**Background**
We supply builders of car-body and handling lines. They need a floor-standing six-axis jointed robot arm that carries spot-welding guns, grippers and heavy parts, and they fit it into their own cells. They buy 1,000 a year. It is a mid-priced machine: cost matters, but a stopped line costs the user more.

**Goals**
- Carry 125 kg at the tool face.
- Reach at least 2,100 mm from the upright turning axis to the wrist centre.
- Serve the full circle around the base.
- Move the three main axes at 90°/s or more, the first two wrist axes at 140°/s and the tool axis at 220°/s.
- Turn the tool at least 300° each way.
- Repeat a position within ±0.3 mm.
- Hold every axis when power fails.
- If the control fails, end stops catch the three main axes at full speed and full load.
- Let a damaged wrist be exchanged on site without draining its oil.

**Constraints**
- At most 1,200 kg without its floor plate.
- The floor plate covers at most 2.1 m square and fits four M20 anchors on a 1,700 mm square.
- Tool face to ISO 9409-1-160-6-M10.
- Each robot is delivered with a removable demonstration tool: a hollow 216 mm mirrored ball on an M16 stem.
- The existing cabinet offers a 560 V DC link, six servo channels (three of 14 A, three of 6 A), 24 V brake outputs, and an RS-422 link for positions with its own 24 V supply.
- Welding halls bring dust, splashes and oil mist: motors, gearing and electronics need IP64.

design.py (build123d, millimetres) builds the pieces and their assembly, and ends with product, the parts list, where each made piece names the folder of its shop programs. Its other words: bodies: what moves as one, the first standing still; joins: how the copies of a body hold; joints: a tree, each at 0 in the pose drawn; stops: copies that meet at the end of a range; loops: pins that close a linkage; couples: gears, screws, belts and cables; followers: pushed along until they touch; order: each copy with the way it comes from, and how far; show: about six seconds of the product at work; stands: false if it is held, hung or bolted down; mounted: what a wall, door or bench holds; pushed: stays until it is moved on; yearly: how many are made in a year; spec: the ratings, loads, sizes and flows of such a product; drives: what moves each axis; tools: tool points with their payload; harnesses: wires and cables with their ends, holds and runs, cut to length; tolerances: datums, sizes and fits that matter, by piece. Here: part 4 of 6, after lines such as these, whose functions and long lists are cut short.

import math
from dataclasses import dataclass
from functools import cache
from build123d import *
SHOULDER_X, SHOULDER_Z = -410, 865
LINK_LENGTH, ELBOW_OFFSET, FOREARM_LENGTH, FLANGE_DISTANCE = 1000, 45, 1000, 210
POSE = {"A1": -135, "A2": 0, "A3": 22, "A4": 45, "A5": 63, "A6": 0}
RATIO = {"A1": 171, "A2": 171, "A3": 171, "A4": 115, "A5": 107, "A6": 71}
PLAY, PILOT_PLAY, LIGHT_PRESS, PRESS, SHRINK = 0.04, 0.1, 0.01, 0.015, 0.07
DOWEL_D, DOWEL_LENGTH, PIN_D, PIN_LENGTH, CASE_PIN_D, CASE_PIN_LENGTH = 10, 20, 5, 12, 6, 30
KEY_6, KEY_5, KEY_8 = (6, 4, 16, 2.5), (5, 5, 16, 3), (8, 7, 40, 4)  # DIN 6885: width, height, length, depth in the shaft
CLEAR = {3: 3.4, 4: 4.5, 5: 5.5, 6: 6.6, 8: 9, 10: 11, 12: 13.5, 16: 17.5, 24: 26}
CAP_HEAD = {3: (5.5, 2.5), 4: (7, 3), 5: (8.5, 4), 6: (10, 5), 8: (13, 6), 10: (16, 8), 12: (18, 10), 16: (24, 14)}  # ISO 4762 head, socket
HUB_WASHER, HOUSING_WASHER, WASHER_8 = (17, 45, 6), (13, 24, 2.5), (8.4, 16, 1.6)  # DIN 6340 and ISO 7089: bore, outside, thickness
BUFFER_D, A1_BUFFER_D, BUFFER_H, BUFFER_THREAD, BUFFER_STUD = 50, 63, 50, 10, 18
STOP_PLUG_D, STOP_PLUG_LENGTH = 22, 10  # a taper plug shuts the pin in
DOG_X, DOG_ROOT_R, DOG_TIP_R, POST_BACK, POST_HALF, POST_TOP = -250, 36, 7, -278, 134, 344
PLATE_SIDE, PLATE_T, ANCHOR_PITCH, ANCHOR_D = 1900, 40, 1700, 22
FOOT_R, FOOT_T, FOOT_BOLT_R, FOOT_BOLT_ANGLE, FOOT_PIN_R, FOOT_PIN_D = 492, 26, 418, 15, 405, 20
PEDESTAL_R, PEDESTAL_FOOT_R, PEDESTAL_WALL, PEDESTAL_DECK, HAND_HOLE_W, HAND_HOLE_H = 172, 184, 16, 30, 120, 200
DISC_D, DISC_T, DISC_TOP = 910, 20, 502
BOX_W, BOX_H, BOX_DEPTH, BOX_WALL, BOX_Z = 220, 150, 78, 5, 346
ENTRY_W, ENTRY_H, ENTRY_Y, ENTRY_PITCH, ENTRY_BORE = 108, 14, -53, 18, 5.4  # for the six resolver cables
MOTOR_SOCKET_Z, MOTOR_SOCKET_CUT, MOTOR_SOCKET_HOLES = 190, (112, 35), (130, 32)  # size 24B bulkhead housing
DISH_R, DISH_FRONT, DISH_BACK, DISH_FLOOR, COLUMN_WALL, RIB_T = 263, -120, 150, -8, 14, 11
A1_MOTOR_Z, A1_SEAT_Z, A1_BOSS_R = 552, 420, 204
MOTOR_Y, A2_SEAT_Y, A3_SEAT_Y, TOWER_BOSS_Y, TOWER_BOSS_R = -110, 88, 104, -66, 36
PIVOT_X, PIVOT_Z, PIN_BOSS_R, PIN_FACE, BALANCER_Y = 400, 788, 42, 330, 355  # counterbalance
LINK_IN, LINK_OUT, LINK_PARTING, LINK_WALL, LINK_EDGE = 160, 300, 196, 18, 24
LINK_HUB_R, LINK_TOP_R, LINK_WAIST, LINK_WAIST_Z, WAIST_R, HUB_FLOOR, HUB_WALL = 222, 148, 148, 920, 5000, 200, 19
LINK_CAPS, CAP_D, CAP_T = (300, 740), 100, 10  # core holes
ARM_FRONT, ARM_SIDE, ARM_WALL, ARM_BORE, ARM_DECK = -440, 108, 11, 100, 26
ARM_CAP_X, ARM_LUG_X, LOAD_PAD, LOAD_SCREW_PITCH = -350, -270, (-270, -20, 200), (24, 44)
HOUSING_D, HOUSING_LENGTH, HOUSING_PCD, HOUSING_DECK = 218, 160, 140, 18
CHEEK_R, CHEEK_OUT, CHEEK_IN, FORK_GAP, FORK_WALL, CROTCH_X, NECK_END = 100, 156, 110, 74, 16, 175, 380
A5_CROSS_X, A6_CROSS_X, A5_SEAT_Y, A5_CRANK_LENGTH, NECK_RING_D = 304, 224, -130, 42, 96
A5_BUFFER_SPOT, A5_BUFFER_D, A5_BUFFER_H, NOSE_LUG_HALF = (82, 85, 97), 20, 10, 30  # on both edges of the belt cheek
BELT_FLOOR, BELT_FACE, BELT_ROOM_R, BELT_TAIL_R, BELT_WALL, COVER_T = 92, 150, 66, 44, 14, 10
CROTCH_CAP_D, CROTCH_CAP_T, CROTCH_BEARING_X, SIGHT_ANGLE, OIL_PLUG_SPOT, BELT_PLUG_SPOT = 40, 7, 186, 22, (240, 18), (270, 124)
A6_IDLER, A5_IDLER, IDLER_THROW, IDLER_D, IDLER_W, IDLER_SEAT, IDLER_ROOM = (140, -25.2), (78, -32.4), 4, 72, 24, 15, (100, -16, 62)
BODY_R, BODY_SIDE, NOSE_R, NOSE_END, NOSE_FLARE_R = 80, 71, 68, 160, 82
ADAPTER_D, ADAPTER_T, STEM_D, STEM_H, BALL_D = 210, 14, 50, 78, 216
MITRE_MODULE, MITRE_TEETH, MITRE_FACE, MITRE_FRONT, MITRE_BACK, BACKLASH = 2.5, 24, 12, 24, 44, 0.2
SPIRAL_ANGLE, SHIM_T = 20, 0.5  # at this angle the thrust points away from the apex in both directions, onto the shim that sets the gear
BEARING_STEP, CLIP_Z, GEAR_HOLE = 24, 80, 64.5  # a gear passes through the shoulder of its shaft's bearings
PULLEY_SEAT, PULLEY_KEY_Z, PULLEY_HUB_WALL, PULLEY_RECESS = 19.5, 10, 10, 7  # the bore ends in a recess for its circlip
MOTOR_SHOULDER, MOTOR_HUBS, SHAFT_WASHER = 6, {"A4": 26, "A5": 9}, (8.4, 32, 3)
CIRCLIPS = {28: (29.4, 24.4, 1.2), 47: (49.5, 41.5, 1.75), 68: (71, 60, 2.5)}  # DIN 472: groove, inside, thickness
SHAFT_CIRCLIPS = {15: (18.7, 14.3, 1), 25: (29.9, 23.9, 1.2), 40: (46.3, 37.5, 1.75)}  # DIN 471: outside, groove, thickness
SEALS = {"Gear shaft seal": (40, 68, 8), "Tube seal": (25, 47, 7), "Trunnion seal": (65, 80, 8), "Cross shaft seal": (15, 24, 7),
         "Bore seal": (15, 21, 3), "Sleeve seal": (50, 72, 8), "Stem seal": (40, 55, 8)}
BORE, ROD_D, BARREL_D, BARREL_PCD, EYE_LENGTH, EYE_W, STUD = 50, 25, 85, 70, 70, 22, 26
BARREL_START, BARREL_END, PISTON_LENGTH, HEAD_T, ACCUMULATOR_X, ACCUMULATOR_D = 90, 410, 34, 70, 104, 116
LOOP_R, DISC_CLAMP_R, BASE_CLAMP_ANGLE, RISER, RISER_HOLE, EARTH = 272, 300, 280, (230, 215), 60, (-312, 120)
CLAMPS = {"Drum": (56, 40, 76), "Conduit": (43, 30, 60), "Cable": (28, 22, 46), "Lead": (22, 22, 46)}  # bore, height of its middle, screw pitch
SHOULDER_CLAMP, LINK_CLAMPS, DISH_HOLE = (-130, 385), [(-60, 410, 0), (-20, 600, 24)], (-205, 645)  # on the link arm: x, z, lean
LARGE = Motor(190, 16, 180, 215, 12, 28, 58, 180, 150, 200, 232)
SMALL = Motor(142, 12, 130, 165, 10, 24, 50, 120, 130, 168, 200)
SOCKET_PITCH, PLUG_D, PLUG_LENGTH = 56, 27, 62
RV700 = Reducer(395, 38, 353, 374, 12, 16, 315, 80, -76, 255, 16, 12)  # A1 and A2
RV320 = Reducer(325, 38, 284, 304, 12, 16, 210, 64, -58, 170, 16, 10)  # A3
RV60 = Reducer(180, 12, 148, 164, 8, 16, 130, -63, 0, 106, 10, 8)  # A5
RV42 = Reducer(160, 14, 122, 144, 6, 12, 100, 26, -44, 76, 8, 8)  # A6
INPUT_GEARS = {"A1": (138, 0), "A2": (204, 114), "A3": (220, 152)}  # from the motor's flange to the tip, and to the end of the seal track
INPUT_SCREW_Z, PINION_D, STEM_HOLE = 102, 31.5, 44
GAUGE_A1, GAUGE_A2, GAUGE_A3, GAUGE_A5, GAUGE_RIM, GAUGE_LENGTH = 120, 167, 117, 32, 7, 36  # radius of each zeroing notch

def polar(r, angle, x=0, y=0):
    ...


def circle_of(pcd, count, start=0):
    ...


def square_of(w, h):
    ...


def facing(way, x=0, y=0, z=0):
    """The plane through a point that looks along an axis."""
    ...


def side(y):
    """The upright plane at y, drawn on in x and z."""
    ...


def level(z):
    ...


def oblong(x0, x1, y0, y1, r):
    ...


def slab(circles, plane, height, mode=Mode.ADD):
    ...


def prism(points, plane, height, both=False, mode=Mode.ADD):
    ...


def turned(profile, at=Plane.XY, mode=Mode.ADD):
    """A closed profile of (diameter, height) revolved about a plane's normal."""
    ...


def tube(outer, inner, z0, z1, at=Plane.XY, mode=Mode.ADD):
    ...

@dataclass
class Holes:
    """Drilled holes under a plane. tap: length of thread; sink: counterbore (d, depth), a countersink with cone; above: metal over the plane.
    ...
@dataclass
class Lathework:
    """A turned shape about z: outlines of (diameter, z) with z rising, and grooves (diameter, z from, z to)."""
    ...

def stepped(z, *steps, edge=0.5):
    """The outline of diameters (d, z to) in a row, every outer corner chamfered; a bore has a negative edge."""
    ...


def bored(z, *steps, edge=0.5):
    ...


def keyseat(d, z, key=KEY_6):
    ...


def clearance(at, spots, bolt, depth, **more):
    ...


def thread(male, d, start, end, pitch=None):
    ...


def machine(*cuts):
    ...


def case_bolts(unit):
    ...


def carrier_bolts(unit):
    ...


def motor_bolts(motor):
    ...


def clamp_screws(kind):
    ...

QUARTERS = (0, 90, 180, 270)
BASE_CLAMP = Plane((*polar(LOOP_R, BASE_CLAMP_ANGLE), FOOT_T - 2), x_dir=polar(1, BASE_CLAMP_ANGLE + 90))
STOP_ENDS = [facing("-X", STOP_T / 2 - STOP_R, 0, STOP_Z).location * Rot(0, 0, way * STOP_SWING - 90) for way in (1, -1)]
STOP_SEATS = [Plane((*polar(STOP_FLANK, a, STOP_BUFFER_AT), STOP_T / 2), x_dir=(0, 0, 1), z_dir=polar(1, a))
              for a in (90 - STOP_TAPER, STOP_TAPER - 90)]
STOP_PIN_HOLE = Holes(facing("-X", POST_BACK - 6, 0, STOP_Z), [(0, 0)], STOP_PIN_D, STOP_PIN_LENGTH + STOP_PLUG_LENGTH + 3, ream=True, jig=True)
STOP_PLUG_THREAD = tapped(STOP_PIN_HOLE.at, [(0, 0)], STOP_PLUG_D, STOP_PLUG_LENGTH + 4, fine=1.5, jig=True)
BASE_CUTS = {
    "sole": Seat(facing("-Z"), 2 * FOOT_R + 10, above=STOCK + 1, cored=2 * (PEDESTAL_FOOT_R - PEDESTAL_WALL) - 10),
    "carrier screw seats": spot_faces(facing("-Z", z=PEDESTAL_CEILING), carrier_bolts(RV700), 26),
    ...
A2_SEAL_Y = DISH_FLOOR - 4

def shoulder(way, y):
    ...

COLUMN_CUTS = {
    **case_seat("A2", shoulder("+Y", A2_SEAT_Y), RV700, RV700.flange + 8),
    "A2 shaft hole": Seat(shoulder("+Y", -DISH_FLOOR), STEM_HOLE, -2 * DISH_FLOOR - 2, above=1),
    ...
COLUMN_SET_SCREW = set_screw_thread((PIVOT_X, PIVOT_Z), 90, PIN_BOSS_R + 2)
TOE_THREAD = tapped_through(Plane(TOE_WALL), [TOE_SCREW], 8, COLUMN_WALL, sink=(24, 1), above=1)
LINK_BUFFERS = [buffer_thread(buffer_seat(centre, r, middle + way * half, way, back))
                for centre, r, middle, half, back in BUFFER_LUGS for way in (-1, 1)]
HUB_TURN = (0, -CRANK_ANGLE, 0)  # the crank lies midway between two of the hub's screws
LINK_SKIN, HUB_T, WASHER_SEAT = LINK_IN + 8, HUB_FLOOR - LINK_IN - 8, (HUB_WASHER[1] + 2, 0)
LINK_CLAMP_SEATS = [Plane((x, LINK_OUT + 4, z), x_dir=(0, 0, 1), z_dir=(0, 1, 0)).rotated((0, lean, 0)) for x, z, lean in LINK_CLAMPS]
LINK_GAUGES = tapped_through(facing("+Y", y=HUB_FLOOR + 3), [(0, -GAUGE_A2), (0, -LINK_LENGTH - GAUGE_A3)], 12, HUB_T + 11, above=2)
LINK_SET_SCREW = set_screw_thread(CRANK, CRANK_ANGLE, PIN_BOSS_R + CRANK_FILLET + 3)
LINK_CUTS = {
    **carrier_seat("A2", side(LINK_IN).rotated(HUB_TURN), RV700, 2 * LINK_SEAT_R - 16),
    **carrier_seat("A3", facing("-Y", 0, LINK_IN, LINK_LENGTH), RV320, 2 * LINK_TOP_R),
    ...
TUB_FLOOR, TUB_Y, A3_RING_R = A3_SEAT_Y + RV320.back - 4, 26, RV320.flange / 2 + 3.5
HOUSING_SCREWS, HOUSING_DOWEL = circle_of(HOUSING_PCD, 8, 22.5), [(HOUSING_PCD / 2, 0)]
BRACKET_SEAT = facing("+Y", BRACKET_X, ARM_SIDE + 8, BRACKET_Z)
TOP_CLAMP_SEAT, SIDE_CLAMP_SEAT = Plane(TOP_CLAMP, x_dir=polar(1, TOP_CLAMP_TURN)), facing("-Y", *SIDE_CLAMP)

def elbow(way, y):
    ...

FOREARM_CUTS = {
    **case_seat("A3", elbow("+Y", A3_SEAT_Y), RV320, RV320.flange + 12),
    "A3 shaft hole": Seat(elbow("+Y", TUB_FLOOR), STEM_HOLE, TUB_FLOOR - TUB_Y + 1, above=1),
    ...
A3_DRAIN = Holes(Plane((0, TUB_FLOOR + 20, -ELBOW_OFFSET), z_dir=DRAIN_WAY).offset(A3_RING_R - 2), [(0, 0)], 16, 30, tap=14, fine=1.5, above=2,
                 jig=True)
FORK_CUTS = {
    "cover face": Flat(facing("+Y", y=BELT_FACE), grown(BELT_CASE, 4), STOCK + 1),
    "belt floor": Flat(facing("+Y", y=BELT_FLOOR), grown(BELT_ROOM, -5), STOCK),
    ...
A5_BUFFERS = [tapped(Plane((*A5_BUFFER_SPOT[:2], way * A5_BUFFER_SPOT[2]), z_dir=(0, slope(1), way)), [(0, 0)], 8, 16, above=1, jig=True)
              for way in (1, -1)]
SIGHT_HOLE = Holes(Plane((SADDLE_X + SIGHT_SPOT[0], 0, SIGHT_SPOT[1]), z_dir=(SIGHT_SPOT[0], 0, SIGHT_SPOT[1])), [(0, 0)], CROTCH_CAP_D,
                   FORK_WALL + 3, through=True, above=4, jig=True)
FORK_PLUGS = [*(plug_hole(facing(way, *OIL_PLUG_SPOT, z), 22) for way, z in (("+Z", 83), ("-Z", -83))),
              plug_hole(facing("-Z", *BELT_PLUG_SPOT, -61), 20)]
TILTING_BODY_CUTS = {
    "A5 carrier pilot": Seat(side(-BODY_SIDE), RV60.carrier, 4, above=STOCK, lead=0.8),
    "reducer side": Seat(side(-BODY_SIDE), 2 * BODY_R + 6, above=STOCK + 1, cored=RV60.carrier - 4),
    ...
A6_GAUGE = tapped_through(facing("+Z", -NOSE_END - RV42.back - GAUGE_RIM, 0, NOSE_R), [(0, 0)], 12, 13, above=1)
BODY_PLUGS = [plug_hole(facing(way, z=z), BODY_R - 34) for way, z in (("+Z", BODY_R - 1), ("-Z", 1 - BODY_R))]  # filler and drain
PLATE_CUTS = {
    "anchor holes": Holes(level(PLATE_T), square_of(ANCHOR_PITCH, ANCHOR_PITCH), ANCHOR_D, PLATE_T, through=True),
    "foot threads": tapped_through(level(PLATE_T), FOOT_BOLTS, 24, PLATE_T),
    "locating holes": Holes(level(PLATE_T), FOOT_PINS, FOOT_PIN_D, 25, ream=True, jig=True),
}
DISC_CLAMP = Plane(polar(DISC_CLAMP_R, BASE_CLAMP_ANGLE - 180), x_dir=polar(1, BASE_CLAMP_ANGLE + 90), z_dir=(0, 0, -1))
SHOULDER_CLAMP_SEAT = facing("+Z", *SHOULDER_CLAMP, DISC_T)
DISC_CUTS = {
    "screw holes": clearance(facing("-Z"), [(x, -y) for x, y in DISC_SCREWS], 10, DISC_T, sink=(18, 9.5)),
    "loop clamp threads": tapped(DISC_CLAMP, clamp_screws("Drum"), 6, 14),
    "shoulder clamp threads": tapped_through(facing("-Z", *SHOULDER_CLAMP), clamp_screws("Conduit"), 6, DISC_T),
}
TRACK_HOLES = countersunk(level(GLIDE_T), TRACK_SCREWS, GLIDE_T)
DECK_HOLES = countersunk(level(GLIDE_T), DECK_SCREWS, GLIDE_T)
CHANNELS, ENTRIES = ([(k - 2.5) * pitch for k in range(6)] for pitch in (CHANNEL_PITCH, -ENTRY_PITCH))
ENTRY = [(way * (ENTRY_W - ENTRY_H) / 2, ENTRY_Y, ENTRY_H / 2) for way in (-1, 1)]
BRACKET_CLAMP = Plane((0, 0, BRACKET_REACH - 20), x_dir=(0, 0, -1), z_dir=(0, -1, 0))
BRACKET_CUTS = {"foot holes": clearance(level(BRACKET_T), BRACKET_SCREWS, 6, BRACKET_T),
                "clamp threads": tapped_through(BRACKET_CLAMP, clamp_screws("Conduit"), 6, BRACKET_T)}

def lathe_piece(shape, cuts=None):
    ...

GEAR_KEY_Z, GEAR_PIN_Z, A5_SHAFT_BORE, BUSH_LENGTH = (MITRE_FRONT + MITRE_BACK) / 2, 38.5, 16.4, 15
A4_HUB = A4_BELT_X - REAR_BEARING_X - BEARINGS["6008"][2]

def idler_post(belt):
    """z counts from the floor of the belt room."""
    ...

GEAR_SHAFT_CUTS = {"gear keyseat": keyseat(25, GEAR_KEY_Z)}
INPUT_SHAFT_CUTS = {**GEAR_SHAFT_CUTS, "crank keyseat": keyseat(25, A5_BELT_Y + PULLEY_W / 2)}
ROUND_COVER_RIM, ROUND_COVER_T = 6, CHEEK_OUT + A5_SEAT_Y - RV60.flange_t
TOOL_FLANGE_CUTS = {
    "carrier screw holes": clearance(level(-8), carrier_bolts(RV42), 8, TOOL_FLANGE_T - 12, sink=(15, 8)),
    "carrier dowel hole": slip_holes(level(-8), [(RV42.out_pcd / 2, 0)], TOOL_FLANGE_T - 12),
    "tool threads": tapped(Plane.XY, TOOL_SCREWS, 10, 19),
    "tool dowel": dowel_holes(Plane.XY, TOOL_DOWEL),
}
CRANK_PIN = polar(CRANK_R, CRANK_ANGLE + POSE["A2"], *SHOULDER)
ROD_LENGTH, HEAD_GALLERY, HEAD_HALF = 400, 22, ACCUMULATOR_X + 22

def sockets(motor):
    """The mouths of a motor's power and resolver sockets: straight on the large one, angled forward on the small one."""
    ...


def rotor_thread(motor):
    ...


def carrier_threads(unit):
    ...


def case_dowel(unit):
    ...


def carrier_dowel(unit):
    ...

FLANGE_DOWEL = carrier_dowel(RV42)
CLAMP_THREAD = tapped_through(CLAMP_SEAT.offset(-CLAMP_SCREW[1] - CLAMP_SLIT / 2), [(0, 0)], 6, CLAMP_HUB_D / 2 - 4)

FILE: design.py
def make_idler():
    rim = (IDLER_W - IDLER_SEAT) / 2
    with BuildPart() as idler:
        Lathework(stepped(-rim, (IDLER_D - PLAY, IDLER_W - rim), edge=1), bored(-rim, (50, 0), (25, IDLER_SEAT), (50, IDLER_W - rim))).build()
        for z in (0, IDLER_SEAT - 1):
            tube(44, 34, z, z + 1, mode=Mode.SUBTRACT)
    return idler.part


def hex_socket(across, top, depth):
    prism(circle_of(across / math.cos(math.radians(30)), 6), level(top - depth), depth, mode=Mode.SUBTRACT)


def shank(d, length):
    return [(0, -length), (d - 1, -length), (d, 0.5 - length)]


def cap_screw(d, length):
    head, key = CAP_HEAD[d]
    with BuildPart() as screw:
        turned([*shank(d, length), (d, 0), (head, 0), (head, 0.9 * d), (head - 0.2 * d, d), (0, d)])
        hex_socket(key, d, 0.55 * d)
    return screw.part


def button_screw(length):
    with BuildPart() as screw:
        turned([*shank(6, length), (6, 0), (10.5, 0), (10.5, 0.5), (9.5, 1.3), (5, 3.3), (0, 3.3)])
        hex_socket(4, 3.3, 2)
    return screw.part


def make_countersunk_screw():
    with BuildPart() as screw:
        turned([*shank(6, 16), (6, -3.7), (13.4, 0), (0, 0)])
        hex_socket(4, 0, 2.4)
    return screw.part


def make_foot_bolt():
    with BuildPart() as bolt:
        with BuildSketch():
            RegularPolygon(18, 6, major_radius=False)
        extrude(amount=15)
        turned([*shank(24, 65), (24, 0), (0, 0)])
    return bolt.part


def make_stud():
    return lathe_piece(Lathework(stepped(-45, (8, 0))))


def make_nut():
    with BuildPart() as nut:
        with BuildSketch():
            RegularPolygon(6.5, 6, major_radius=False)
        extrude(amount=6.8)
        turned([(8, 0), (13, 0), (15.2, 0.8), (15.2, 6), (13, 6.8), (8, 6.8)], mode=Mode.INTERSECT)
    return nut.part


def dowel(d, length):
    return lathe_piece(Lathework(stepped(0, (d, length), edge=d / 10)))


def parallel_key(key):
    with BuildPart() as piece:
        with BuildSketch():
            SlotOverall(key[2], key[0], rotation=90)
        extrude(amount=key[1])
    return piece.part


def split_ring(outside, inside, width, gap):
    with BuildPart() as clip:
        with BuildSketch():
            Circle(outside / 2)
            Circle(inside / 2, mode=Mode.SUBTRACT)
            Rectangle(outside, gap, align=(Align.MIN, Align.CENTER), mode=Mode.SUBTRACT)
        extrude(amount=width)
    return clip.part


def circlip(bore):
    return split_ring(*CIRCLIPS[bore], bore // 5)


def shaft_circlip(d):
    return split_ring(*SHAFT_CIRCLIPS[d], d // 8)


def o_ring(bore, cord):
    with BuildPart() as seal:
        Torus((bore + cord) / 2, cord / 2)
    return seal.part


def lip_seal(bore, outside, width):
    """Its lip looks along +z, toward the oil."""
    t = min(1, (outside - bore) / 12)
    with BuildPart() as seal:
        turned([(bore + 2 * t, 0), (outside, 0), (outside, width), (outside - 3 * t, width), (outside - 3 * t, 2 * t), (bore + 5 * t, 2 * t),
                (bore + 3 * t, width - t), (bore, width - t), (bore, width - 2 * t)])
    return seal.part


def u_cup(bore, outside, groove_w):
    """Its two lips look along +z, toward the pressure, and spread 0.4 beyond the groove."""
    top = groove_w - 0.6
    with BuildPart() as seal:
        turned([(bore + 0.2, 0), (outside - 0.2, 0), (outside + 0.8, top - 0.8), (outside - 1.5, top), ((bore + outside) / 2, top / 2),
                (bore + 1.5, top), (bore - 0.8, top - 0.8)])
    return seal.part


def closing_cap(d, height):
    with BuildPart() as cap:
        turned([(d - 6, 0), (d - 1, 0), (d + 0.3, 1), (d + 0.3, height - 1), (d - 2, height), (0, height), (0, height - 2), (d - 6, height - 2)])
    return cap.part


def studded(d, length, profile, key=0):
    """A round fitting on z = 0 with a threaded stud below it."""
    with BuildPart() as fitting:
        turned([*shank(d, length), (d, 0), *profile, (0, profile[-1][1])])
        if key:
            hex_socket(key, profile[-1][1], 5)
    return fitting.part


def make_oil_plug():
    return studded(16, 12, [(21, 0), (21, 3)], key=8)


def headless(d, length, key):
    with BuildPart() as screw:
        turned([*shank(d, length), (d, 0), (0, 0)])
        hex_socket(key, 0, min(5, 1.25 * key))
    return screw.part


def buffer(d):
    return studded(BUFFER_THREAD, BUFFER_STUD, [(d, 0), (d, BUFFER_H - 3), (d - 6, BUFFER_H)])


def make_wrist_buffer():
    return studded(8, 14, [(A5_BUFFER_D, 0), (A5_BUFFER_D, A5_BUFFER_H - 1), (A5_BUFFER_D - 2, A5_BUFFER_H)], key=5)


def make_gauge_cartridge():  # its pin's tip is at the origin
    with BuildPart() as gauge:
        turned([(0, 0), (3, 1.5), (3, 3), (11, 3), (12, 3.5), (12, GAUGE_LENGTH - 8), (9.5, GAUGE_LENGTH - 8), (9.5, GAUGE_LENGTH),
                (0, GAUGE_LENGTH)])
        hex_socket(5, GAUGE_LENGTH, 3)
    return gauge.part


def make_accumulator():
    with BuildPart() as vessel:
        with Locations((0, 0, 82)):
            Cylinder(ACCUMULATOR_D / 2, 128)
        fillet(vessel.edges().filter_by(GeomType.CIRCLE), 48)
        turned([*shank(18, 13), (18, 0), (32, 0), (32, 30), (24, 140), (24, 156), (0, 156)])
    return vessel.part


def make_pressure_gauge():
    return studded(12, 12, [(18, 0), (18, 14), (50, 16), (50, 38), (46, 38), (46, 37)])


def make_filling_valve():
    return studded(12, 12, [(19, 0), (19, 10), (14, 10), (14, 24)], key=6)


def make_breather():
    return studded(10, 8, [(14, 0), (14, 4), (11, 4), (9, 12)])


def make_rod_end():  # its pin along y, its shank toward +z
    with BuildPart() as eye:
        slab([(0, 0, 34), (0, 36, 19)], side(9), 18)
        tube(34, 0, 32, EYE_LENGTH)
        tube(20, 0, EYE_LENGTH - STUD - 4, EYE_LENGTH, mode=Mode.SUBTRACT)
        tube(40.1, 0, -10, 10, side(0), Mode.SUBTRACT)
    return eye.part


def make_rod_end_ball():
    with BuildPart() as ball:
        tube(40, 30, -EYE_W / 2, EYE_W / 2, side(0))
    return ball.part


def make_bellows():  # it keeps its length, and its lip slides on the rod
    folds = [(40 + 12 * (k % 2), 12 + 6 * k) for k in range(9)]
    with BuildPart() as bellows:
        turned([(48, 0), (48, 6), *folds, (30, 65), (30, 72), (ROD_D + 0.4, 72), (ROD_D + 0.4, 64), *[(d - 5, z) for d, z in folds[::-1]], (42, 6),
                (42, 0)])
    return bellows.part


def make_mirror_ball():
    with BuildPart() as ball:
        turned([*shank(16, 18), (16, 0), (STEM_D, 0), (STEM_D, STEM_H - ADAPTER_T + 8), (0, STEM_H - ADAPTER_T + 8)])
        with Locations((0, 0, STEM_H - ADAPTER_T + BALL_D / 2)):
            Sphere(BALL_D / 2)
    return ball.part


# ================================================================ electrical fittings
CLAMP_FOOT = 8


def cable_clamp(kind):
    """A holder with a hinged lid; the cable runs along x."""
    bore, height, pitch = CLAMPS[kind]
    with BuildPart() as clamp:
        with BuildSketch(Plane.YZ):
            Rectangle(pitch + 16, CLAMP_FOOT, align=(Align.CENTER, Align.MIN))
            Rectangle(bore - 4, height, align=(Align.CENTER, Align.MIN))
            with Locations((0, height)):
                Circle(bore / 2 + 3)
                Circle(bore / 2, mode=Mode.SUBTRACT)
        extrude(amount=12, both=True)
        machine(clearance(level(CLAMP_FOOT), clamp_screws(kind), 6, CLAMP_FOOT))
    return clamp.part


def grommet(bore, hole, wall):
    return lathe_piece(Lathework(stepped(-3, (hole + 3, 0), (hole, wall), (hole + 6, wall + 3)), bored(-3, (bore, wall + 3), edge=2)))


def make_cable_entry():
    with BuildPart() as entry:
        slab(ENTRY, Plane.XY, BOX_WALL)
        for z in (-3, BOX_WALL):
            slab([(x, y, r + 2) for x, y, r in ENTRY], level(z), 3)
        machine(Holes(level(BOX_WALL + 3), [(x, ENTRY_Y) for x in ENTRIES], ENTRY_BORE, BOX_WALL + 6, through=True))
    return entry.part


def make_motor_plug():  # M23; the socket's mouth is at the origin
    with BuildPart() as plug:
        Lathework(stepped(-10, (PLUG_D + 1, 10), (PLUG_D - 3, 34), (PLUG_D - 1, 44), (18, PLUG_LENGTH - 10))).build()
        tube(23, 0, -10, 0, mode=Mode.SUBTRACT)
    return plug.part


def make_motor_socket():
    with BuildPart() as socket:
        with BuildSketch():
            RectangleRounded(MOTOR_SOCKET_HOLES[0] + 12, MOTOR_SOCKET_HOLES[1] + 12, 4)
            with Locations(*square_of(*MOTOR_SOCKET_HOLES)):
                Circle(CLEAR[4] / 2, mode=Mode.SUBTRACT)
        extrude(amount=4)
        slab(oblong(-59, 59, -21, 21, 4), level(4), 24)
        slab(oblong(-54, 54, -17, 17, 2), level(18), 10, Mode.SUBTRACT)
        # six modules, each in a metal shell that clamps its cable's screen all round
        for k in range(6):
            slab(oblong(18 * k - 53.5, 18 * k - 36.5, -17, 17, 2), level(-8), 8)
    return socket.part


def make_data_socket():
    return studded(20, 10, [(28, 0), (28, 5), (23, 5), (23, 22), (18, 22), (18, 12)])


# ================================================================ parts list
ORANGE, BLACK = "#ee6414 paint", "#16171a paint"
# A356 leaves the foundry solution-treated and aged to T6; 42CrMo4 comes quenched and tempered
A356, WROUGHT, C45, ALLOY = "aluminium A356", "aluminium 6061-T6", "steel C45", "alloy steel 42CrMo4"
MADE = {
    "Floor plate": ("mild steel S235", "#26282c paint"), "Base": ("ductile iron", ORANGE), "Far drum half": ("steel DC01", BLACK),
    "Near drum half": ("steel DC01", BLACK),
    "Console": ("mild steel S235", ORANGE), "Resolver box": (A356, BLACK), "Resolver board": ("FR4", "green plastic"), "Disc": (WROUGHT, ORANGE),
    "Column": (A356, ORANGE), "Link arm": (A356, ORANGE), "Forearm": (A356, ORANGE), "Conduit bracket": ("mild steel S235", BLACK),
    "Motor plate": (WROUGHT, ORANGE), "Motor slide": ("structural steel S355", ORANGE),
    "A4 shaft": (C45, "steel"), "A5 shaft": (C45, "steel"), "A6 shaft": (ALLOY, "steel"),
    "Wrist housing": (A356, ORANGE), "Fork": (A356, ORANGE), "Tilting body": (A356, ORANGE), "Belt cover": (WROUGHT, ORANGE),
    "Round cover": (WROUGHT, ORANGE),
    "Long gear shaft": (ALLOY, "steel"), "Short gear shaft": (ALLOY, "steel"), "Input shaft": (ALLOY, "steel"), "Hollow shaft": (ALLOY, "steel"),
    "Cross shaft": (ALLOY, "steel"), "Pinion spacer": (C45, "steel"),
    "Neck ring": (WROUGHT, "aluminium"), "Trunnion": (C45, "steel"), "Tool flange": (ALLOY, "blackened steel"), "Adapter": (WROUGHT, BLACK),
    "Barrel": (C45, BLACK), "Barrel cap": (C45, BLACK), "Cylinder head": (C45, BLACK), "Piston": ("cast iron", "steel"),
    "Piston rod": (ALLOY, "chrome"),
    "Balancer pin": (ALLOY, "blackened steel"), "Trailing stop": (ALLOY, "blackened steel"),
    "Long idler post": (C45, "steel"), "Short idler post": (C45, "steel"),
    "A5 pinion shaft": (ALLOY, "steel"), "A6 pinion shaft": (C45, "steel"), "Spline sleeve": (ALLOY, "steel"),
    "Box lid": (WROUGHT, BLACK), "Lid gasket": ("rubber NBR", "black rubber"),
    "Glide track": ("acetal (POM)", "black plastic"), "Glide deck": ("acetal (POM)", "black plastic"),
}


def bought(name, finish, grams, *threads, material="steel", **more):
    return {"bought": name, "finish": finish, "material": material, "grams": grams, **({"threads": list(threads)} if threads else {}), **more}


def stud(d, length, pitch=None):
    return thread(True, d, (0, 0, 0), (0, 0, -length), pitch)


def motor_pieces(size, motor, rating, brake, grams):
    name = f"AC servomotor {rating} 3000 rpm 560 V with resolver, thermal switch and 24 V holding brake of {brake} Nm"
    mouths = [thread(True, 23, at.origin, at.offset(-10).origin, 1) for at in sockets(motor)]
    finishes = {"stator": "#1c1e22 paint", "rotor": "steel", "brake": "blackened steel", "resolver": "copper"}
    threads = {"stator": mouths, "rotor": rotor_thread(motor).threads()}
    parts = {f"{size} motor {part}": bought(name, finish, g, *threads.get(part, [])) for (part, finish), g in zip(finishes.items(), grams)}
    return {**parts, "Splined motor rotor": bought(name, "steel", grams[1] - 200)} if motor is SMALL else parts


RV700_NAME, RV320_NAME = (f"cycloidal reducer size {size}, ratio 171, with lip seal, case-hardened and ground input gear, "
                          f"and main bearings for {moment} Nm of tilting moment" for size, moment in ((700, 15000), (320, 7050)))

WRIST_NAMES = {axis: f"cycloidal reducer size {size}, ratio {RATIO[axis]}, sealed, with crossed roller bearing"
               for axis, size in (("A4", 80), ("A5", 60), ("A6", 42))}
ROD_END_NAME = "hydraulic rod end 30 with sealed maintenance-free spherical plain bearing, hard chrome on PTFE fabric, 110 kN dynamic"
# cap screws are of class 12.9; screws, studs, piston and rod ends go in with thread locker, which is no listed join
CAP_SCREWS = [(3, 8), (4, 8), (5, 10), (5, 16), (6, 12), (6, 14), (6, 16), (6, 20), (6, 25), (8, 16), (8, 20), (8, 30), (8, 35), (8, 40), (8, 60),
              (8, 65), (8, 70), (10, 20), (10, 25), (10, 30), (10, 80), (10, 100), (12, 25), (12, 45), (12, 60), (16, 55), (16, 60)]
MOTOR_PULLEYS = {"A4": "Motor pulley", "A5": "A5 motor pulley"}
MOTOR_PULLEY_END = SMALL.shaft_length + 0.5  # from the motor's flange; the end screw draws the pulley against the shaft's shoulder
PULLEYS = {"Pulley": (25, KEY_6, True), "Outer-rim pulley": (25, KEY_6, False), "A4 shaft pulley": (40, KEY_6, True, A4_HUB),
           **{MOTOR_PULLEYS[axis]: (SMALL.shaft, KEY_8, True, hub, MOTOR_PULLEY_END - MOTOR_SHOULDER - hub) for axis, hub in MOTOR_HUBS.items()}}
PIECES = {
    **{name: {"folder": name.lower().replace(" ", "_"), "material": material, "finish": finish} for name, (material, finish) in MADE.items()},
    **motor_pieces("Large", LARGE, "20 Nm (peak 80 Nm) 14 A", 40, (20000, 8000, 3100, 180)),
    **motor_pieces("Small", SMALL, "8.5 Nm (peak 25 Nm) 6 A", 12, (6800, 3000, 1300, 200)),
    "A1 reducer case": bought(RV700_NAME, "blackened steel", 34000),
    "A1 reducer carrier": bought(RV700_NAME, "steel", 67000, *carrier_threads(RV700).threads()),
    "A1 input gear": bought(RV700_NAME, "steel", 1100),
    "A2 reducer case": bought(RV700_NAME, "blackened steel", 34000),
    "A2 reducer carrier": bought(RV700_NAME, "steel", 67000, *carrier_threads(RV700).threads()),
    "A2 input gear": bought(RV700_NAME, "steel", 1600),
    "A3 reducer case": bought(RV320_NAME, "blackened steel", 20000),
    "A3 reducer carrier": bought(RV320_NAME, "steel", 24000, *carrier_threads(RV320).threads()),
    "A3 input gear": bought(RV320_NAME, "steel", 1600),
    "A4 reducer case": bought(WRIST_NAMES["A4"], ORANGE, 3900), "A4 reducer carrier": bought(WRIST_NAMES["A4"], "steel", 6800),
    "A4 reducer crank": bought(WRIST_NAMES["A4"], "steel", 900),
    "A5 reducer case": bought(WRIST_NAMES["A5"], ORANGE, 2800), "A5 reducer carrier": bought(WRIST_NAMES["A5"], "steel", 5300),
    "A5 reducer crank": bought(WRIST_NAMES["A5"], "steel", 280),
    "A6 reducer case": bought(WRIST_NAMES["A6"], ORANGE, 1900),
    "A6 reducer carrier": bought(WRIST_NAMES["A6"], "steel", 3500, *carrier_threads(RV42).threads()),
    "A6 reducer crank": bought(WRIST_NAMES["A6"], "steel", 270),
    **{name: bought(f"spiral mitre gear module 2.5, 24 teeth, {hand} hand, case-hardened, lapped in pairs, bore {bore}", "steel", grams)
       for name, hand, bore, grams in (("Mitre gear", "right", "25 H7 with keyway", 190), ("Left mitre gear", "left", "25 H7 with keyway", 190),
                                       ("Mitre pinion", "left", "15 H7 with pin hole", 240))},
    "Shim": bought("hardened shim ring 25x31, chosen from 0.3 to 0.7 in steps of 0.05", "steel", 1),
    **{name: bought(f"toothed belt HTD {length}-8M-20", "black rubber", grams, material="rubber CR")
       for name, length, grams in (("Short belt", 576, 64), ("Middle belt", 696, 78), ("Long belt", 848, 96))},
    **{name: bought(f"steel pulley HTD 28-8M-20, finish-bored {bore} H7 with keyway {key[0]}, {'inner' if rim_first else 'outer'} rim"
                    + (f", hub {hub[0]} long" if hub else ""), "blackened steel", 680 if hub else 560)
       for name, (bore, key, rim_first, *hub) in PULLEYS.items()},
    "A5 shaft pulley": bought("steel pulley HTD 28-8M-20 with slit clamp hub, bore 25 H7, inner rim", "blackened steel", 810,
                              *CLAMP_THREAD.threads()),
    "Spiral ring": bought("spiral retaining ring 25x1.2 without lugs, for the groove of DIN 471", "steel", 2, material="spring steel", flexible=True),
    "Thrust washer": bought("oiled sintered bronze thrust washer 25x40x3", "bronze", 15, material="sintered bronze"),
    "Shaft washer": bought("shaft end washer 8.4x32x3", "zinc steel", 18),
    **{f"Shaft circlip {d}": bought(f"circlip DIN 471 {d}x{t}", "blackened steel", round(d**2 * t / 440), material="spring steel", flexible=True)
       for d, (_, _, t) in SHAFT_CIRCLIPS.items()},
    **{f"Bearing 6005 {part}": {"bought": "BEARING 6005"} for part in ("inner", "outer")},
    **{f"Bearing {name[:4]} {part}": bought(f"ball bearing {name}", "steel", round(grams * share))
       for name, grams in (("6909", 130), ("6902-2RS", 16), ("6008-2RS", 190), ("6914-2RS", 340), ("6905-2RS", 42), ("6705-2RS", 7))
       for part, share in (("inner", 0.3), ("outer", 0.7))},
    "Idler": bought("smooth back-side tensioner roller 72x24 with sealed ball bearing, bore 25", "steel", 260), "Washer M8": {"bought": "ISO7089 M8"},
    "Hub washer": bought("hardened washer DIN 6340 17x45x6", "blackened steel", 64),
    "Housing washer": bought("hardened washer ISO 7089 12, 300 HV", "blackened steel", 6),
    "End washer": bought("large washer ISO 7093 6", "zinc steel", 3),
    "Needle bearing": bought("drawn cup needle bearing HK2520-2RS, sealed and greased for life", "steel", 31),
    "Nose bearing": bought("drawn cup needle bearing HK1512", "steel", 11),
    "Shaft bush": bought("sintered bronze bush 15x18x15", "bronze", 9, material="sintered bronze"),
    "Rod bush": bought("bronze guide bush 25x28x15", "bronze", 16, material="phosphor bronze"),
    **{f"Circlip {bore}": bought(f"circlip DIN 472 {bore}x{t}", "blackened steel", round(bore**2 * t / 500), material="spring steel", flexible=True)
       for bore, (_, _, t) in CIRCLIPS.items()},
    "Key 6": bought("parallel key DIN 6885-3 6x4x16", "steel", 3), "Key 5": bought("parallel key DIN 6885 5x5x16", "steel", 3),
    "Spring pin": bought("spring pin ISO 8752 5x36", "blackened steel", 3), "Sleeve pin": bought("spring pin ISO 8752 4x20", "blackened steel", 1),
    **{name: bought(f"rotary shaft seal {bore}x{outside}x{width}", "black rubber", math.ceil((outside**2 - bore**2) * width / 640),
                    material="rubber FKM") for name, (bore, outside, width) in SEALS.items()},
    "Rod seal": bought("polyurethane U-cup rod seal 25x33x5.7, 400 bar", "blue plastic", 2, material="TPU"),
    "Piston seal": bought("polyurethane U-cup piston seal 50x40x7.4, 400 bar", "blue plastic", 5, material="TPU"),
    "Wiper": bought("rod wiper 25x33x5 in a steel case", "blue plastic", 5, material="TPU"),
    "Guide ring": bought("split piston guide ring 50x4x1.55, bronze-filled PTFE", "brown plastic", 3, material="PTFE", flexible=True),
    "Breather": bought("sintered breather filter M10x1", "bronze", 12, stud(10, 8, 1), material="sintered bronze"),
    "A1 case O-ring": {"bought": "ORING 346x4"}, "A2 case O-ring": {"bought": "ORING 346x4"}, "A3 case O-ring": {"bought": "ORING 277x4"},
    "Carrier O-ring": {"bought": "ORING 120x4"}, "Neck O-ring": {"bought": "ORING 91x3"},
    "Barrel O-ring": {"bought": "ORING 54x2"}, "Rod O-ring": {"bought": "ORING 17x2"},
    "Sealing washer": bought("bonded sealing washer 8.7x14x1", "zinc steel", 1),
    **{name: bought("taper screw plug DIN 906 M16x1.5", finish, 12, stud(16, 10, 1.5))
       for name, finish in (("Taper plug", "blackened steel"), ("Wrist plug", ORANGE))},
    "Stop plug": bought("taper screw plug DIN 906 M22x1.5", "blackened steel", 24, stud(STOP_PLUG_D, STOP_PLUG_LENGTH, 1.5)),
    "Oil plug": bought("magnetic screw plug DIN 908 M16x1.5 with seal", "blackened steel", 22, stud(16, 12, 1.5)),
    "Closing cap": bought("sealing cap 100x10, NBR on a steel insert", "#8a93a0 plastic", 70, material="rubber NBR"),
    **{name: bought("sealing cap 40x7, NBR on a steel insert", finish, 12, material="rubber NBR")
       for name, finish in (("Crotch cap", "black rubber"), ("Idler cap", "black rubber"), ("Bearing cap", ORANGE))},
    **{name: bought(f"stop buffer {d}x{BUFFER_H}, polyurethane 95 Shore A on a steel plate with M10 stud", "black plastic", grams,
                    stud(BUFFER_THREAD, BUFFER_STUD)) for name, d, grams in (("Buffer", BUFFER_D, 170), ("A1 buffer", A1_BUFFER_D, 260))},
    "Wrist buffer": bought("stop buffer 20x10, polyurethane on a steel core with M8 stud", ORANGE, 16, stud(8, 14)),
    "Gauge cartridge": bought("gauge cartridge M12 with sprung pin and cap", "steel", 22, thread(True, 12, (0, 0, 3), (0, 0, GAUGE_LENGTH - 8))),
    "Accumulator": bought("diaphragm accumulator 0.75 l, 250 bar, nitrogen at 80 bar, with sealing ring", BLACK, 2900, stud(18, 13, 1.5)),
    "Pressure gauge": bought("pressure gauge 50, 250 bar, with sealing ring", "stainless steel", 150, stud(12, 12, 1.5)),
    "Filling valve": bought("filling valve with sealing ring and burst disc of 240 bar", "zinc steel", 50, stud(12, 12, 1.5)),
    "Rod end": bought(ROD_END_NAME, BLACK, 520, thread(False, 20, (0, 0, EYE_LENGTH), (0, 0, EYE_LENGTH - STUD - 4), 1.5)),
    "Rod end ball": bought(ROD_END_NAME, "steel", 90),
    "Bellows": bought("rod bellows 25x48", "black rubber", 40, material="rubber NBR"),
    "Pin washer": bought("large washer ISO 7093 12", "zinc steel", 22),
    **{f"{kind} clamp": bought(f"cable clamp {bore} with hinged lid", "black plastic", bore, material="PA6")
       for kind, (bore, _, _) in CLAMPS.items()},
    "Riser grommet": bought("split cable grommet 37.5 for a hole of 60", "black rubber", 55, material="rubber NBR"),
    "Dish grommet": bought("split cable grommet 36 for a hole of 50", "black rubber", 25, material="rubber NBR"),
    "Cable entry": bought("split cable entry grommet for six cables of 5.4, cut-out 108x14", "black rubber", 22, material="rubber NBR"),
    "Glide foil": bought("self-adhesive polyamide glide foil 0.5, 358 x 980", "black plastic", 200, material="PA6"),
    "Motor plug": bought("M23 cable plug with screen clamping ring", "chrome", 110, thread(False, 23, (0, 0, -10), (0, 0, 0), 1), material="zinc"),
    "Motor socket": bought("modular heavy-duty EMC bulkhead socket 24B, 830 V, with six screened modules: each 4 poles of 40 A, 2 of 10 A and "
                           "a screen clamp", "grey paint", 620, material="aluminium"),
    "Data socket": bought("M23 panel socket, 6 poles, with leads", "chrome", 60, stud(20, 10, 1.5), material="zinc"),
    "Mirror ball": bought("hollow mirror ball 216 on an M16 stem", "gold", 1900, stud(16, 18), material="stainless steel 304"),
    "Foot bolt": {"bought": "ISO4017 M24x65", "finish": "blackened steel"}, "Foot washer": {"bought": "ISO7089 M24"},
    "Stud": {"bought": "ROD M8x45"}, "Nut": {"bought": "ISO4032 M8", "finish": "blackened steel"}, "Stop pin": {"bought": "ISO2338 20x90"},
    "Locating pin": {"bought": "ISO2338 20x50"}, "Dowel": {"bought": "ISO2338 10x20"}, "Cover pin": {"bought": "ISO2338 5x12"},
    "Case pin": {"bought": "ISO2338 6x30"}, "Tab screw": {"bought": "ISO7380 M6x8", "finish": "zinc steel"},
    "Tool screw": {"bought": "ISO4762 M10x30", "finish": "zinc steel"}, "Motor screw": {"bought": "ISO4762 M12x35", "finish": "zinc steel"},
    "Cover screw": {"bought": "ISO4762 M8x35", "finish": ORANGE}, "Set screw": {"bought": "ISO4026 M12x30"},
    "Button screw": {"bought": "ISO7380 M6x10", "finish": "blackened steel"}, "Countersunk screw": {"bought": "ISO10642 M6x16"},
    **{f"Screw M{d}x{length}": {"bought": f"ISO4762 M{d}x{length}"} for d, length in CAP_SCREWS},
}
PIECES["Piston"]["threads"] = [thread(False, 20, (0, 0, -4), (0, 0, -PISTON_LENGTH), 1.5)]
PIECES["Barrel cap"]["threads"] = [thread(True, 20, (0, 0, EYE_LENGTH - 3), (0, 0, EYE_LENGTH - STUD), 1.5)]
PIECES["Piston rod"]["threads"] = [thread(True, 20, (0, 0, -3), (0, 0, -PISTON_LENGTH), 1.5),
                                   thread(True, 20, (0, 0, ROD_LENGTH + 3), (0, 0, ROD_LENGTH + STUD), 1.5)]

# ================================================================ frames of the links
BASE = Pos(0, 0, PLATE_T)
COLUMN = BASE * Rot(0, 0, POSE["A1"] + 180)
LINK = COLUMN * Pos(SHOULDER_X, 0, SHOULDER_Z) * Rot(0, -POSE["A2"], 0)
ARM = LINK * Pos(0, 0, LINK_LENGTH) * Rot(0, -POSE["A3"], 0) * Pos(0, 0, ELBOW_OFFSET)
FORK = ARM * Pos(-FOREARM_LENGTH, 0, 0) * Rot(-POSE["A4"], 0, 0)
HAND = FORK * Rot(0, -POSE["A5"], 0)
FLANGE = HAND * facing("-X", -FLANGE_DISTANCE).location * Rot(0, 0, POSE["A6"] - 90)
DISC = COLUMN * Pos(0, 0, DISC_TOP - DISC_T)
BALANCER = COLUMN * Pos(PIVOT_X, BALANCER_Y, PIVOT_Z) * Rot(0, math.degrees(math.atan2(CRANK_PIN[0] - PIVOT_X, CRANK_PIN[1] - PIVOT_Z)), 0)
FLIP, HALF_TURN, HALF_TOOTH = Rot(180, 0, 0), Rot(0, 0, 180), Rot(0, 0, 180 / MITRE_TEETH)


def on(frame, plane):
    return frame * plane.location


def up(frame, z):
    return frame * Pos(0, 0, z)


def point(frame, x=0, y=0, z=0):
    return [round(v, 3) for v in (frame * Pos(x, y, z)).position]


def toward(frame, x=0, y=0, z=0):
    return [round(v, 7) for v in (frame * Pos(x, y, z)).position - frame.position]


# ================================================================ assembly, in its order
PLACES, BODIES, JOINS, ORDER = {}, {}, [], []


def copy_of(piece, body, place):
    PLACES.setdefault(piece, []).append(place)
    BODIES.setdefault(body, []).append(name := f"{piece}-{len(PLACES[piece])}")
    return name


class Bench:
    """A sub-assembly. Pieces come in along their own z, from above (way 1) or below (-1)."""

    def __init__(self, name):
        self.name, self.steps = name, []

    def put(self, names, place, way=1, travel=40, **how):
        self.steps.append({"put": names, **((how or {"from": toward(place, z=way), "travel": travel}) if self.steps else {})})

    def fit(self, piece, body, places, way=1, travel=40, into=None, by="press", **how):
        places = places if isinstance(places, list) else [places]
        names = [copy_of(piece, body, place) for place in places]
        self.put(names, places[0], way, travel, **how)
        JOINS.extend([name, into, by] for name in names if into)
        return names[0]

    def unit(self, parts, way=1, travel=100):
        names = [copy_of(*part) for part in parts]
        self.put(names, parts[0][2], way, travel)
        return names

    def screws(self, d, length, body, places):
        return self.fit(f"Screw M{d}x{length}", body, places, travel=length + 2)

    def dowels(self, holes, frame, body, into):
        self.fit("Dowel", body, holes.places(-DOWEL_LENGTH / 2, frame), into=into)

    def key(self, seat, frame, body, into, piece="Key 6"):
        self.fit(piece, body, on(frame, seat.at), travel=6, into=into)

    def bearing(self, name, place, shaft, housing, way=1, travel=50):
        """shaft and housing: the body and the copy that each ring is pressed on; None for a ring that slides on its seat."""
        rings = self.unit([(f"Bearing {name} {part}", seat[0], place) for part, seat in (("inner", shaft), ("outer", housing))], way, travel)
        JOINS.extend([name, seat[1], "press"] for name, seat in zip(rings, (shaft, housing)) if seat[1])

    def mount(self, group, place, way=1, travel=100, **how):
        ORDER.append({"group": group.name, "steps": group.steps})
        self.put(["@" + group.name], place, way, travel, **how)


def motor_group(axis, size, place, body, rotor=None):
    """rotor: the piece and its place, where it isn't the keyed one."""
    bench, (piece, turn) = Bench(f"{axis} motor"), rotor or (f"{size} motor rotor", place)
    MOTORS[axis] = (place, bench.unit([(piece, f"{axis} rotor", turn) if part == "rotor" else (f"{size} motor {part}", body, place)
                                       for part in ("stator", "rotor", "brake", "resolver")]))
    return bench


def main_reducer(axis, unit, case, case_body, carrier, carrier_body):
    bench = Bench(f"{axis} reducer")
    bench.unit([(f"{axis} reducer case", case_body, case), (f"{axis} reducer carrier", carrier_body, carrier)])
    bench.dowels(case_dowel(unit), case, case_body, f"{axis} reducer case-1")
    bench.dowels(carrier_dowel(unit), carrier, carrier_body, f"{axis} reducer carrier-1")
    bench.fit(f"{axis} case O-ring", case_body, up(case, -10), -1, 80)
    bench.fit("Carrier O-ring", carrier_body, up(carrier, unit.out - 1.6))
    return bench


def case_screws(bench, unit, case, body, length):
    bench.screws(unit.bolt, length, body, [case * Pos(x, y, unit.flange_t) for x, y in case_bolts(unit)])


def carrier_screws(bench, unit, frame, body, length):
    bench.screws(unit.out_bolt, length, body, [frame * Pos(x, y, 0) for x, y in carrier_bolts(unit)])


def hub_screws(unit, carrier):
    """Thick washers spread each screw's 130 kN over the link arm's aluminium."""
    robot.fit("Hub washer", "link arm", [carrier * Pos(x, y, unit.out + HUB_T) for x, y in carrier_bolts(unit)])
    carrier_screws(robot, unit, up(carrier, unit.out + HUB_T + HUB_WASHER[2]), "link arm", 60)


def motor_screws(motor, place):
    return [place * Pos(x, y, -motor.flange_t) * FLIP for x, y in motor_bolts(motor)]


def main_motor(axis, place, body):
    bench = motor_group(axis, "Large", place, body)
    bench.fit(f"{axis} input gear", f"{axis} rotor", place, travel=60)
    bench.fit("Sealing washer", f"{axis} rotor", up(place, INPUT_SCREW_Z), travel=INPUT_GEARS[axis][0])
    bench.fit("Screw M8x60", f"{axis} rotor", up(place, INPUT_SCREW_Z + 1), travel=INPUT_GEARS[axis][0])
    robot.mount(bench, place, -1, 260)
    robot.fit("Motor screw", body, motor_screws(LARGE, place))


def fit_seal(bench, piece, housing, back, travel=80):
    """From above, with its lip down; back is the place of its closed face."""
    bench.fit(piece, housing[0], back * FLIP, -1, travel, into=housing[1])


def gear_shaft_group(name, piece, bearing, frame, housing):
    """A gear shaft with its two bearings, and the shim and key for its gear; it is a body of that name."""
    bench = Bench(name)
    shaft = bench.fit(piece, name, frame)
    bench.bearing(bearing, up(frame, MITRE_BACK), (name, shaft), housing, -1)
    bench.bearing(bearing, up(frame, MITRE_BACK + BEARING_STEP), (name, shaft), housing, 1, 90)
    bench.fit("Shim", name, up(frame, MITRE_BACK - SHIM_T), -1)
    bench.key(GEAR_SHAFT_CUTS["gear keyseat"], frame, name, shaft)
    return bench, shaft


def fit_gear(bench, piece, frame, body, shaft):
    """A keyed mitre gear, and the shim and circlip ahead of it."""
    gear, front = bench.fit(piece, body, frame, -1, into=shaft), up(frame, MITRE_FRONT - SHIM_T)
    bench.fit("Shim", body, front, -1)
    bench.fit("Shaft circlip 25", body, front * FLIP, into=shaft, by="snap")
    return gear


def fit_gear_shaft(bench, name, piece, frame, housing):
    """The gear is pressed on at the bench, and goes in through the bearing bore with its shaft."""
    group, shaft = gear_shaft_group(name, piece, "6909", frame, housing)
    gear = fit_gear(group, "Mitre gear", frame, name, shaft)
    bench.mount(group, frame, travel=150)
    bench.fit("Circlip 68", housing[0], up(frame, CLIP_Z), travel=90, into=housing[1], by="snap")
    fit_seal(bench, "Gear shaft seal", housing, up(frame, BELT_FLOOR))
    return shaft, gear


def fit_pulley(bench, piece, body, place, shaft, key=keyseat(25, PULLEY_KEY_Z)):
    """Key, pulley and circlip. Of the two pulleys of a belt, one has its rim on each side."""
    bench.key(key, place, body, shaft)
    wheel = bench.fit(piece, body, place, travel=70, into=shaft)
    bench.fit(f"Shaft circlip {PULLEYS[piece][0]}", body, up(place, PULLEY_SEAT), into=shaft, by="snap")
    return wheel


def fit_idler(bench, piece, centre, turn, belt, screw):
    group, top = Bench(piece.lower()), idler_post(belt)[1]["screw hole"]
    foot = on(FORK, facing("+Y", y=BELT_FLOOR)) * Pos(*centre) * Rot(0, 0, turn)
    post = group.fit(piece, "fork", foot)
    group.fit("Idler", "fork", on(foot, top.at.offset(-IDLER_SEAT)), into=post)
    bench.mount(group, foot)
    bench.fit("Washer M8", "fork", top.places(0, foot))
    bench.screws(8, screw, "fork", top.places(WASHER_8[2], foot))


MOTORS, robot = {}, Bench("robot")
robot.steps = ORDER
robot.fit("Floor plate", "base", Location())
robot.fit("Locating pin", "base", PLATE_CUTS["locating holes"].places(-25), into="Floor plate-1")

# ---- A1
A1_CASE, A1_CARRIER = (on(frame, facing("-Z", z=A1_SEAT_Z)) for frame in (COLUMN, BASE))
foot = Bench("foot")
foot.fit("Base", "base", BASE)
STOP, lever = BASE * STOP_ENDS[0], Bench("trailing stop")
lever.fit("Trailing stop", "trailing stop", STOP)
a1_buffers = [lever.fit("A1 buffer", "trailing stop", on(STOP, at)) for at in STOP_SEATS]
foot.mount(lever, BASE, path=[[0, -4, 0], [0, 0, 260]])
foot.fit("Stop pin", "base", STOP_PIN_HOLE.places(1 - STOP_PIN_HOLE.depth, BASE), travel=110, into="Base-1")
foot.fit("Stop plug", "base", STOP_PLUG_THREAD.places(-1, BASE), travel=14)

HOLDS = {}


def fit_clamp(bench, hold, kind, body, place, length=20):
    clamp = bench.fit(f"{kind} clamp", body, place)
    bench.screws(6, length, body, [place * Pos(x, y, CLAMP_FOOT) for x, y in clamp_screws(kind)])
    HOLDS[hold] = {"by": clamp, "at": point(place, z=CLAMPS[kind][1]), "along": toward(place, x=1)}


fit_clamp(foot, "base", "Drum", "base", on(BASE, BASE_CLAMP))
for piece, z, holes in (("Glide track", FOOT_T, TRACK_HOLES), ("Glide deck", POST_TOP, DECK_HOLES)):
    foot.fit(piece, "base", up(BASE, z), travel=POST_TOP + 130 - z)
    foot.fit("Countersunk screw", "base", holes.places(0, up(BASE, z)))
EARTH_SCREW = foot.screws(6, 12, "base", BASE_CUTS["earth thread"].places(0, BASE))

column = Bench("column")
column.fit("Column", "column", COLUMN)
column.screws(8, 16, "column", TOE_THREAD.places(-1, COLUMN))
column.fit("Disc", "column", DISC, -1, 110)
column.screws(10, 25, "column", DISC_CUTS["screw holes"].places(-9.5, DISC))
column.fit("Riser grommet", "column", DISC * Pos(*RISER), into="Disc-1", by="snap")
column.fit("Dish grommet", "column", on(COLUMN, facing("-Y", DISH_HOLE[0], -DISH_FLOOR, DISH_HOLE[1])), into="Column-1", by="snap")
fit_clamp(column, "disc", "Drum", "column", on(DISC, DISC_CLAMP))
fit_clamp(column, "shoulder", "Conduit", "column", on(DISC, SHOULDER_CLAMP_SEAT))
column.fit("Sleeve seal", "column", up(COLUMN, A1_MOTOR_Z - 12) * FLIP, -1, into="Column-1")
column.fit("Stem seal", "column", on(COLUMN, shoulder("+Y", A2_SEAL_Y)), -1, 130, into="Column-1")
column.fit("Balancer pin", "column", on(COLUMN, COLUMN_CUTS["pin seat"].at), travel=100, into="Column-1")
column.fit("Set screw", "column", COLUMN_SET_SCREW.places(0, COLUMN))
column.mount(main_reducer("A1", RV700, A1_CASE, "column", A1_CARRIER, "base"), A1_CASE)
case_screws(column, RV700, A1_CASE, "column", 60)
foot.mount(column, COLUMN, travel=120)
carrier_screws(foot, RV700, up(A1_CARRIER, RV700.out + PEDESTAL_DECK), "base", 55)
foot.fit("Oil plug", "base", BASE_CUTS["oil drain seat"].places(0, BASE))
robot.mount(foot, BASE)
for k, a in enumerate(QUARTERS):
    for piece, lift in (("Foot washer", -2), ("Foot bolt", 2)):
        robot.fit(piece, "base", BASE_CUTS["foot bolt holes"].places(lift, BASE)[2 * k:2 * k + 2], path=[[0, 0, 70], toward(BASE, *polar(600, a))])
robot.fit("Gauge cartridge", "column", COLUMN * Pos(0, GAUGE_A1, A1_SEAT_Z - RV700.back + 0.5), travel=70)
robot.fit("Oil plug", "column", COLUMN_CUTS["A1 oil filler"].places(-1, COLUMN))
robot.fit("Oil plug", "column", COLUMN_CUTS["A2 oil holes"].places(-1, COLUMN))
main_motor("A1", on(COLUMN, Plane((0, 0, A1_MOTOR_Z), x_dir=(0, 1, 0), z_dir=(0, 0, -1))), "column")

# ---- A2
A2_CASE, A2_CARRIER = on(COLUMN, shoulder("+Y", A2_SEAT_Y)), on(LINK, facing("+Y", y=A2_SEAT_Y).rotated(HUB_TURN))
robot.mount(main_reducer("A2", RV700, A2_CASE, "column", A2_CARRIER, "link arm"), A2_CASE, travel=140)
case_screws(robot, RV700, A2_CASE, "column", 60)
main_motor("A2", on(COLUMN, shoulder("+Y", MOTOR_Y)) * Rot(0, 0, 90), "column")
link = Bench("link arm")
link.fit("Link arm", "link arm", LINK)
link.fit("Balancer pin", "link arm", on(LINK, LINK_CUTS["pin seat"].at), travel=100, into="Link arm-1")
link.fit("Set screw", "link arm", LINK_SET_SCREW.places(0, LINK), travel=50)
link.fit("Closing cap", "link arm", [on(LINK, facing("+Y", 0, LINK_OUT - CAP_T, z)) for z in LINK_CAPS], into="Link arm-1")
for hole in LINK_BUFFERS:
    link.fit("Buffer", "link arm", hole.places(0, LINK), travel=BUFFER_STUD + 2)
fit_clamp(link, "link low", "Conduit", "link arm", on(LINK, LINK_CLAMP_SEATS[0]))
fit_clamp(link, "link high", "Conduit", "link arm", on(LINK, LINK_CLAMP_SEATS[1]))
robot.mount(link, A2_CARRIER)
hub_screws(RV700, A2_CARRIER)

# ---- A3
A3_CASE, A3_CARRIER = on(ARM, elbow("+Y", A3_SEAT_Y)), on(LINK, facing("+Y", 0, A3_SEAT_Y, LINK_LENGTH))
HOUSING = on(ARM, facing("-X", ARM_FRONT))
arm = Bench("forearm")
arm.fit("Forearm", "forearm", ARM)
arm.fit("Stem seal", "forearm", on(ARM, elbow("+Y", TUB_Y)), -1, 160, into="Forearm-1")
arm.fit("Taper plug", "forearm", A3_DRAIN.places(0, ARM))
arm.mount(main_reducer("A3", RV320, A3_CASE, "forearm", A3_CARRIER, "link arm"), A3_CASE, travel=130)
case_screws(arm, RV320, A3_CASE, "forearm", 60)
arm.fit("Closing cap", "forearm", on(ARM, facing("-Y", ARM_CAP_X, CAP_T - 2 - ARM_SIDE)), into="Forearm-1")
arm.dowels(FOREARM_CUTS["wrist dowel"], ARM, "forearm", "Forearm-1")
arm.dowels(FOREARM_CUTS["plate dowels"], ARM, "forearm", "Forearm-1")
arm.fit("Wrist housing", "forearm", HOUSING)
arm.fit("Housing washer", "forearm", [HOUSING * Pos(x, y, HOUSING_DECK) for x, y in HOUSING_SCREWS])
arm.screws(12, 45, "forearm", [HOUSING * Pos(x, y, HOUSING_DECK + HOUSING_WASHER[2]) for x, y in HOUSING_SCREWS])
robot.mount(arm, A3_CASE, -1)
hub_screws(RV320, A3_CARRIER)
main_motor("A3", on(ARM, elbow("+Y", MOTOR_Y)) * Rot(0, 0, -90), "forearm")
robot.fit("Oil plug", "link arm", LINK_CUTS["oil holes"].places(-1, LINK))
robot.fit("Gauge cartridge", "link arm", LINK_GAUGES.places(LINK_SKIN - 14.5 - HUB_FLOOR, LINK), travel=60)
BRACKET = on(ARM, BRACKET_SEAT)
robot.fit("Conduit bracket", "forearm", BRACKET)
robot.screws(6, 16, "forearm", BRACKET_CUTS["foot holes"].places(0, BRACKET))
fit_clamp(robot, "elbow", "Conduit", "forearm", on(BRACKET, BRACKET_CLAMP), 14)
fit_clamp(robot, "arm top", "Cable", "forearm", on(ARM, TOP_CLAMP_SEAT))
fit_clamp(robot, "arm side", "Lead", "forearm", on(ARM, SIDE_CLAMP_SEAT))

# ---- A6, in the tilting body
A6_INPUT = on(HAND, facing("-X"))
A6_CASE, A6_CARRIER = up(A6_INPUT, NOSE_END), up(FLANGE, NOSE_END - FLANGE_DISTANCE)
# each pin is pressed in while its piece lies on the anvil, so no bearing takes the force
nose = Bench("A6 reducer")
nose.unit([("A6 reducer case", "tilting body", A6_CASE), ("A6 reducer carrier", "flange", A6_CARRIER), ("A6 reducer crank", "A6 input", A6_CASE)])
nose.dowels(FLANGE_DOWEL, A6_CARRIER, "flange", "A6 reducer carrier-1")
hand, IN_BODY = Bench("tilting body"), ("tilting body", "Tilting body-1")
hand.fit("Tilting body", "tilting body", HAND)

hand.dowels(TILTING_BODY_CUTS["A5 carrier dowel"], HAND, *IN_BODY)
for hole in BODY_PLUGS:
    hand.fit("Wrist plug", "tilting body", hole.places(0, HAND))
input_shaft, input_wheel = fit_gear_shaft(hand, "A6 input", "Input shaft", A6_INPUT, IN_BODY)
hand.key(INPUT_SHAFT_CUTS["crank keyseat"], A6_INPUT, "A6 input", input_shaft)
fit_seal(hand, "Cross shaft seal", IN_BODY, on(HAND, TILTING_BODY_CUTS["shaft seal seat"].at.offset(-1)))
fit_seal(hand, "Trunnion seal", IN_BODY, on(HAND, TILTING_BODY_CUTS["trunnion seal seat"].at))
hand.bearing("6914", on(HAND, facing("+Y", y=BODY_SIDE - 16)), ("fork", None), IN_BODY)
hand.mount(nose, A6_CASE)
JOINS.append(["A6 reducer crank-1", input_shaft, "press"])
case_screws(hand, RV42, A6_CASE, "tilting body", 25)
hand.fit("Gauge cartridge", "tilting body", A6_GAUGE.places(RV42.carrier / 2 + 0.5 - NOSE_R, HAND))
tool_flange = Bench("tool flange")
tool_flange.fit("Tool flange", "flange", FLANGE)
tool_flange.dowels(TOOL_FLANGE_CUTS["tool dowel"], FLANGE, "flange", "Tool flange-1")
hand.mount(tool_flange, FLANGE, travel=40)
carrier_screws(hand, RV42, up(FLANGE, -16), "flange", 20)

# ---- the fork, with the two pinion shafts
SHAFTS, A5_AXIS = on(FORK, facing("+X")), on(FORK, facing("+Y"))
A5_CROSS, A6_CROSS = (on(FORK, facing("+Y", x)) * HALF_TOOTH for x in (A5_CROSS_X, A6_CROSS_X))
A6_SLEEVE = on(HAND, facing("+Y")) * HALF_TOOTH
wrist, IN_FORK = Bench("wrist"), ("fork", "Fork-1")
wrist.fit("Fork", "fork", FORK)
for hole in A5_BUFFERS:
    wrist.fit("Wrist buffer", "fork", hole.places(0, FORK))
for hole in FORK_PLUGS:
    wrist.fit("Wrist plug", "fork", hole.places(0, FORK))
wrist.dowels(FORK_CUTS["A4 carrier dowel"], FORK, *IN_FORK)
wrist.fit("Case pin", "fork", FORK_CUTS["A5 case pin"].places(RV60.flange_t + ROUND_COVER_RIM - CASE_PIN_LENGTH, FORK), into="Fork-1")
a6_cross_shaft, a6_wheel = fit_gear_shaft(wrist, "A6 cross shaft", "Short gear shaft", A6_CROSS, IN_FORK)
a5_cross_shaft, a5_wheel = fit_gear_shaft(wrist, "A5 cross shaft", "Long gear shaft", A5_CROSS, IN_FORK)
inner = Bench("inner shaft")
inner.fit("A6 pinion shaft", "A6 pinion", SHAFTS)
inner.fit("Mitre pinion", "A6 pinion", up(SHAFTS, A6_CROSS_X), -1, 90)
inner.fit("Spring pin", "A6 pinion", on(SHAFTS, facing("+X", -18, 0, A6_CROSS_X + GEAR_PIN_Z)), into="A6 pinion shaft-1")
inner.fit("Pinion spacer", "A6 pinion", SHAFTS, -1, 70)
wrist.mount(inner, SHAFTS, path=[toward(FORK, x=11), toward(FORK, y=-12.5), toward(FORK, x=200)])
# this bearing alone holds the A6 pinion shaft endwise; the splines take up the forearm's growth
CROTCH = up(SHAFTS, CROTCH_BEARING_X)
wrist.bearing("6902", CROTCH, ("A6 pinion", "A6 pinion shaft-1"), IN_FORK, -1)
wrist.fit("Circlip 28", "fork", CROTCH * FLIP, into="Fork-1", by="snap")
wrist.fit("End washer", "A6 pinion", CROTCH * FLIP)
wrist.screws(6, 12, "A6 pinion", [up(CROTCH * FLIP, 1.6)])
wrist.fit("Bearing cap", "fork", up(SHAFTS, CROTCH_X + CROTCH_CAP_T) * FLIP, into="Fork-1")
wrist.fit("Crotch cap", "fork", SIGHT_HOLE.places(-CROTCH_CAP_T - 1, FORK), into="Fork-1")
neck, IN_NECK = Bench("neck ring"), ("fork", "Neck ring-1")
neck.fit("Neck ring", "fork", up(SHAFTS, A5_CROSS_X))
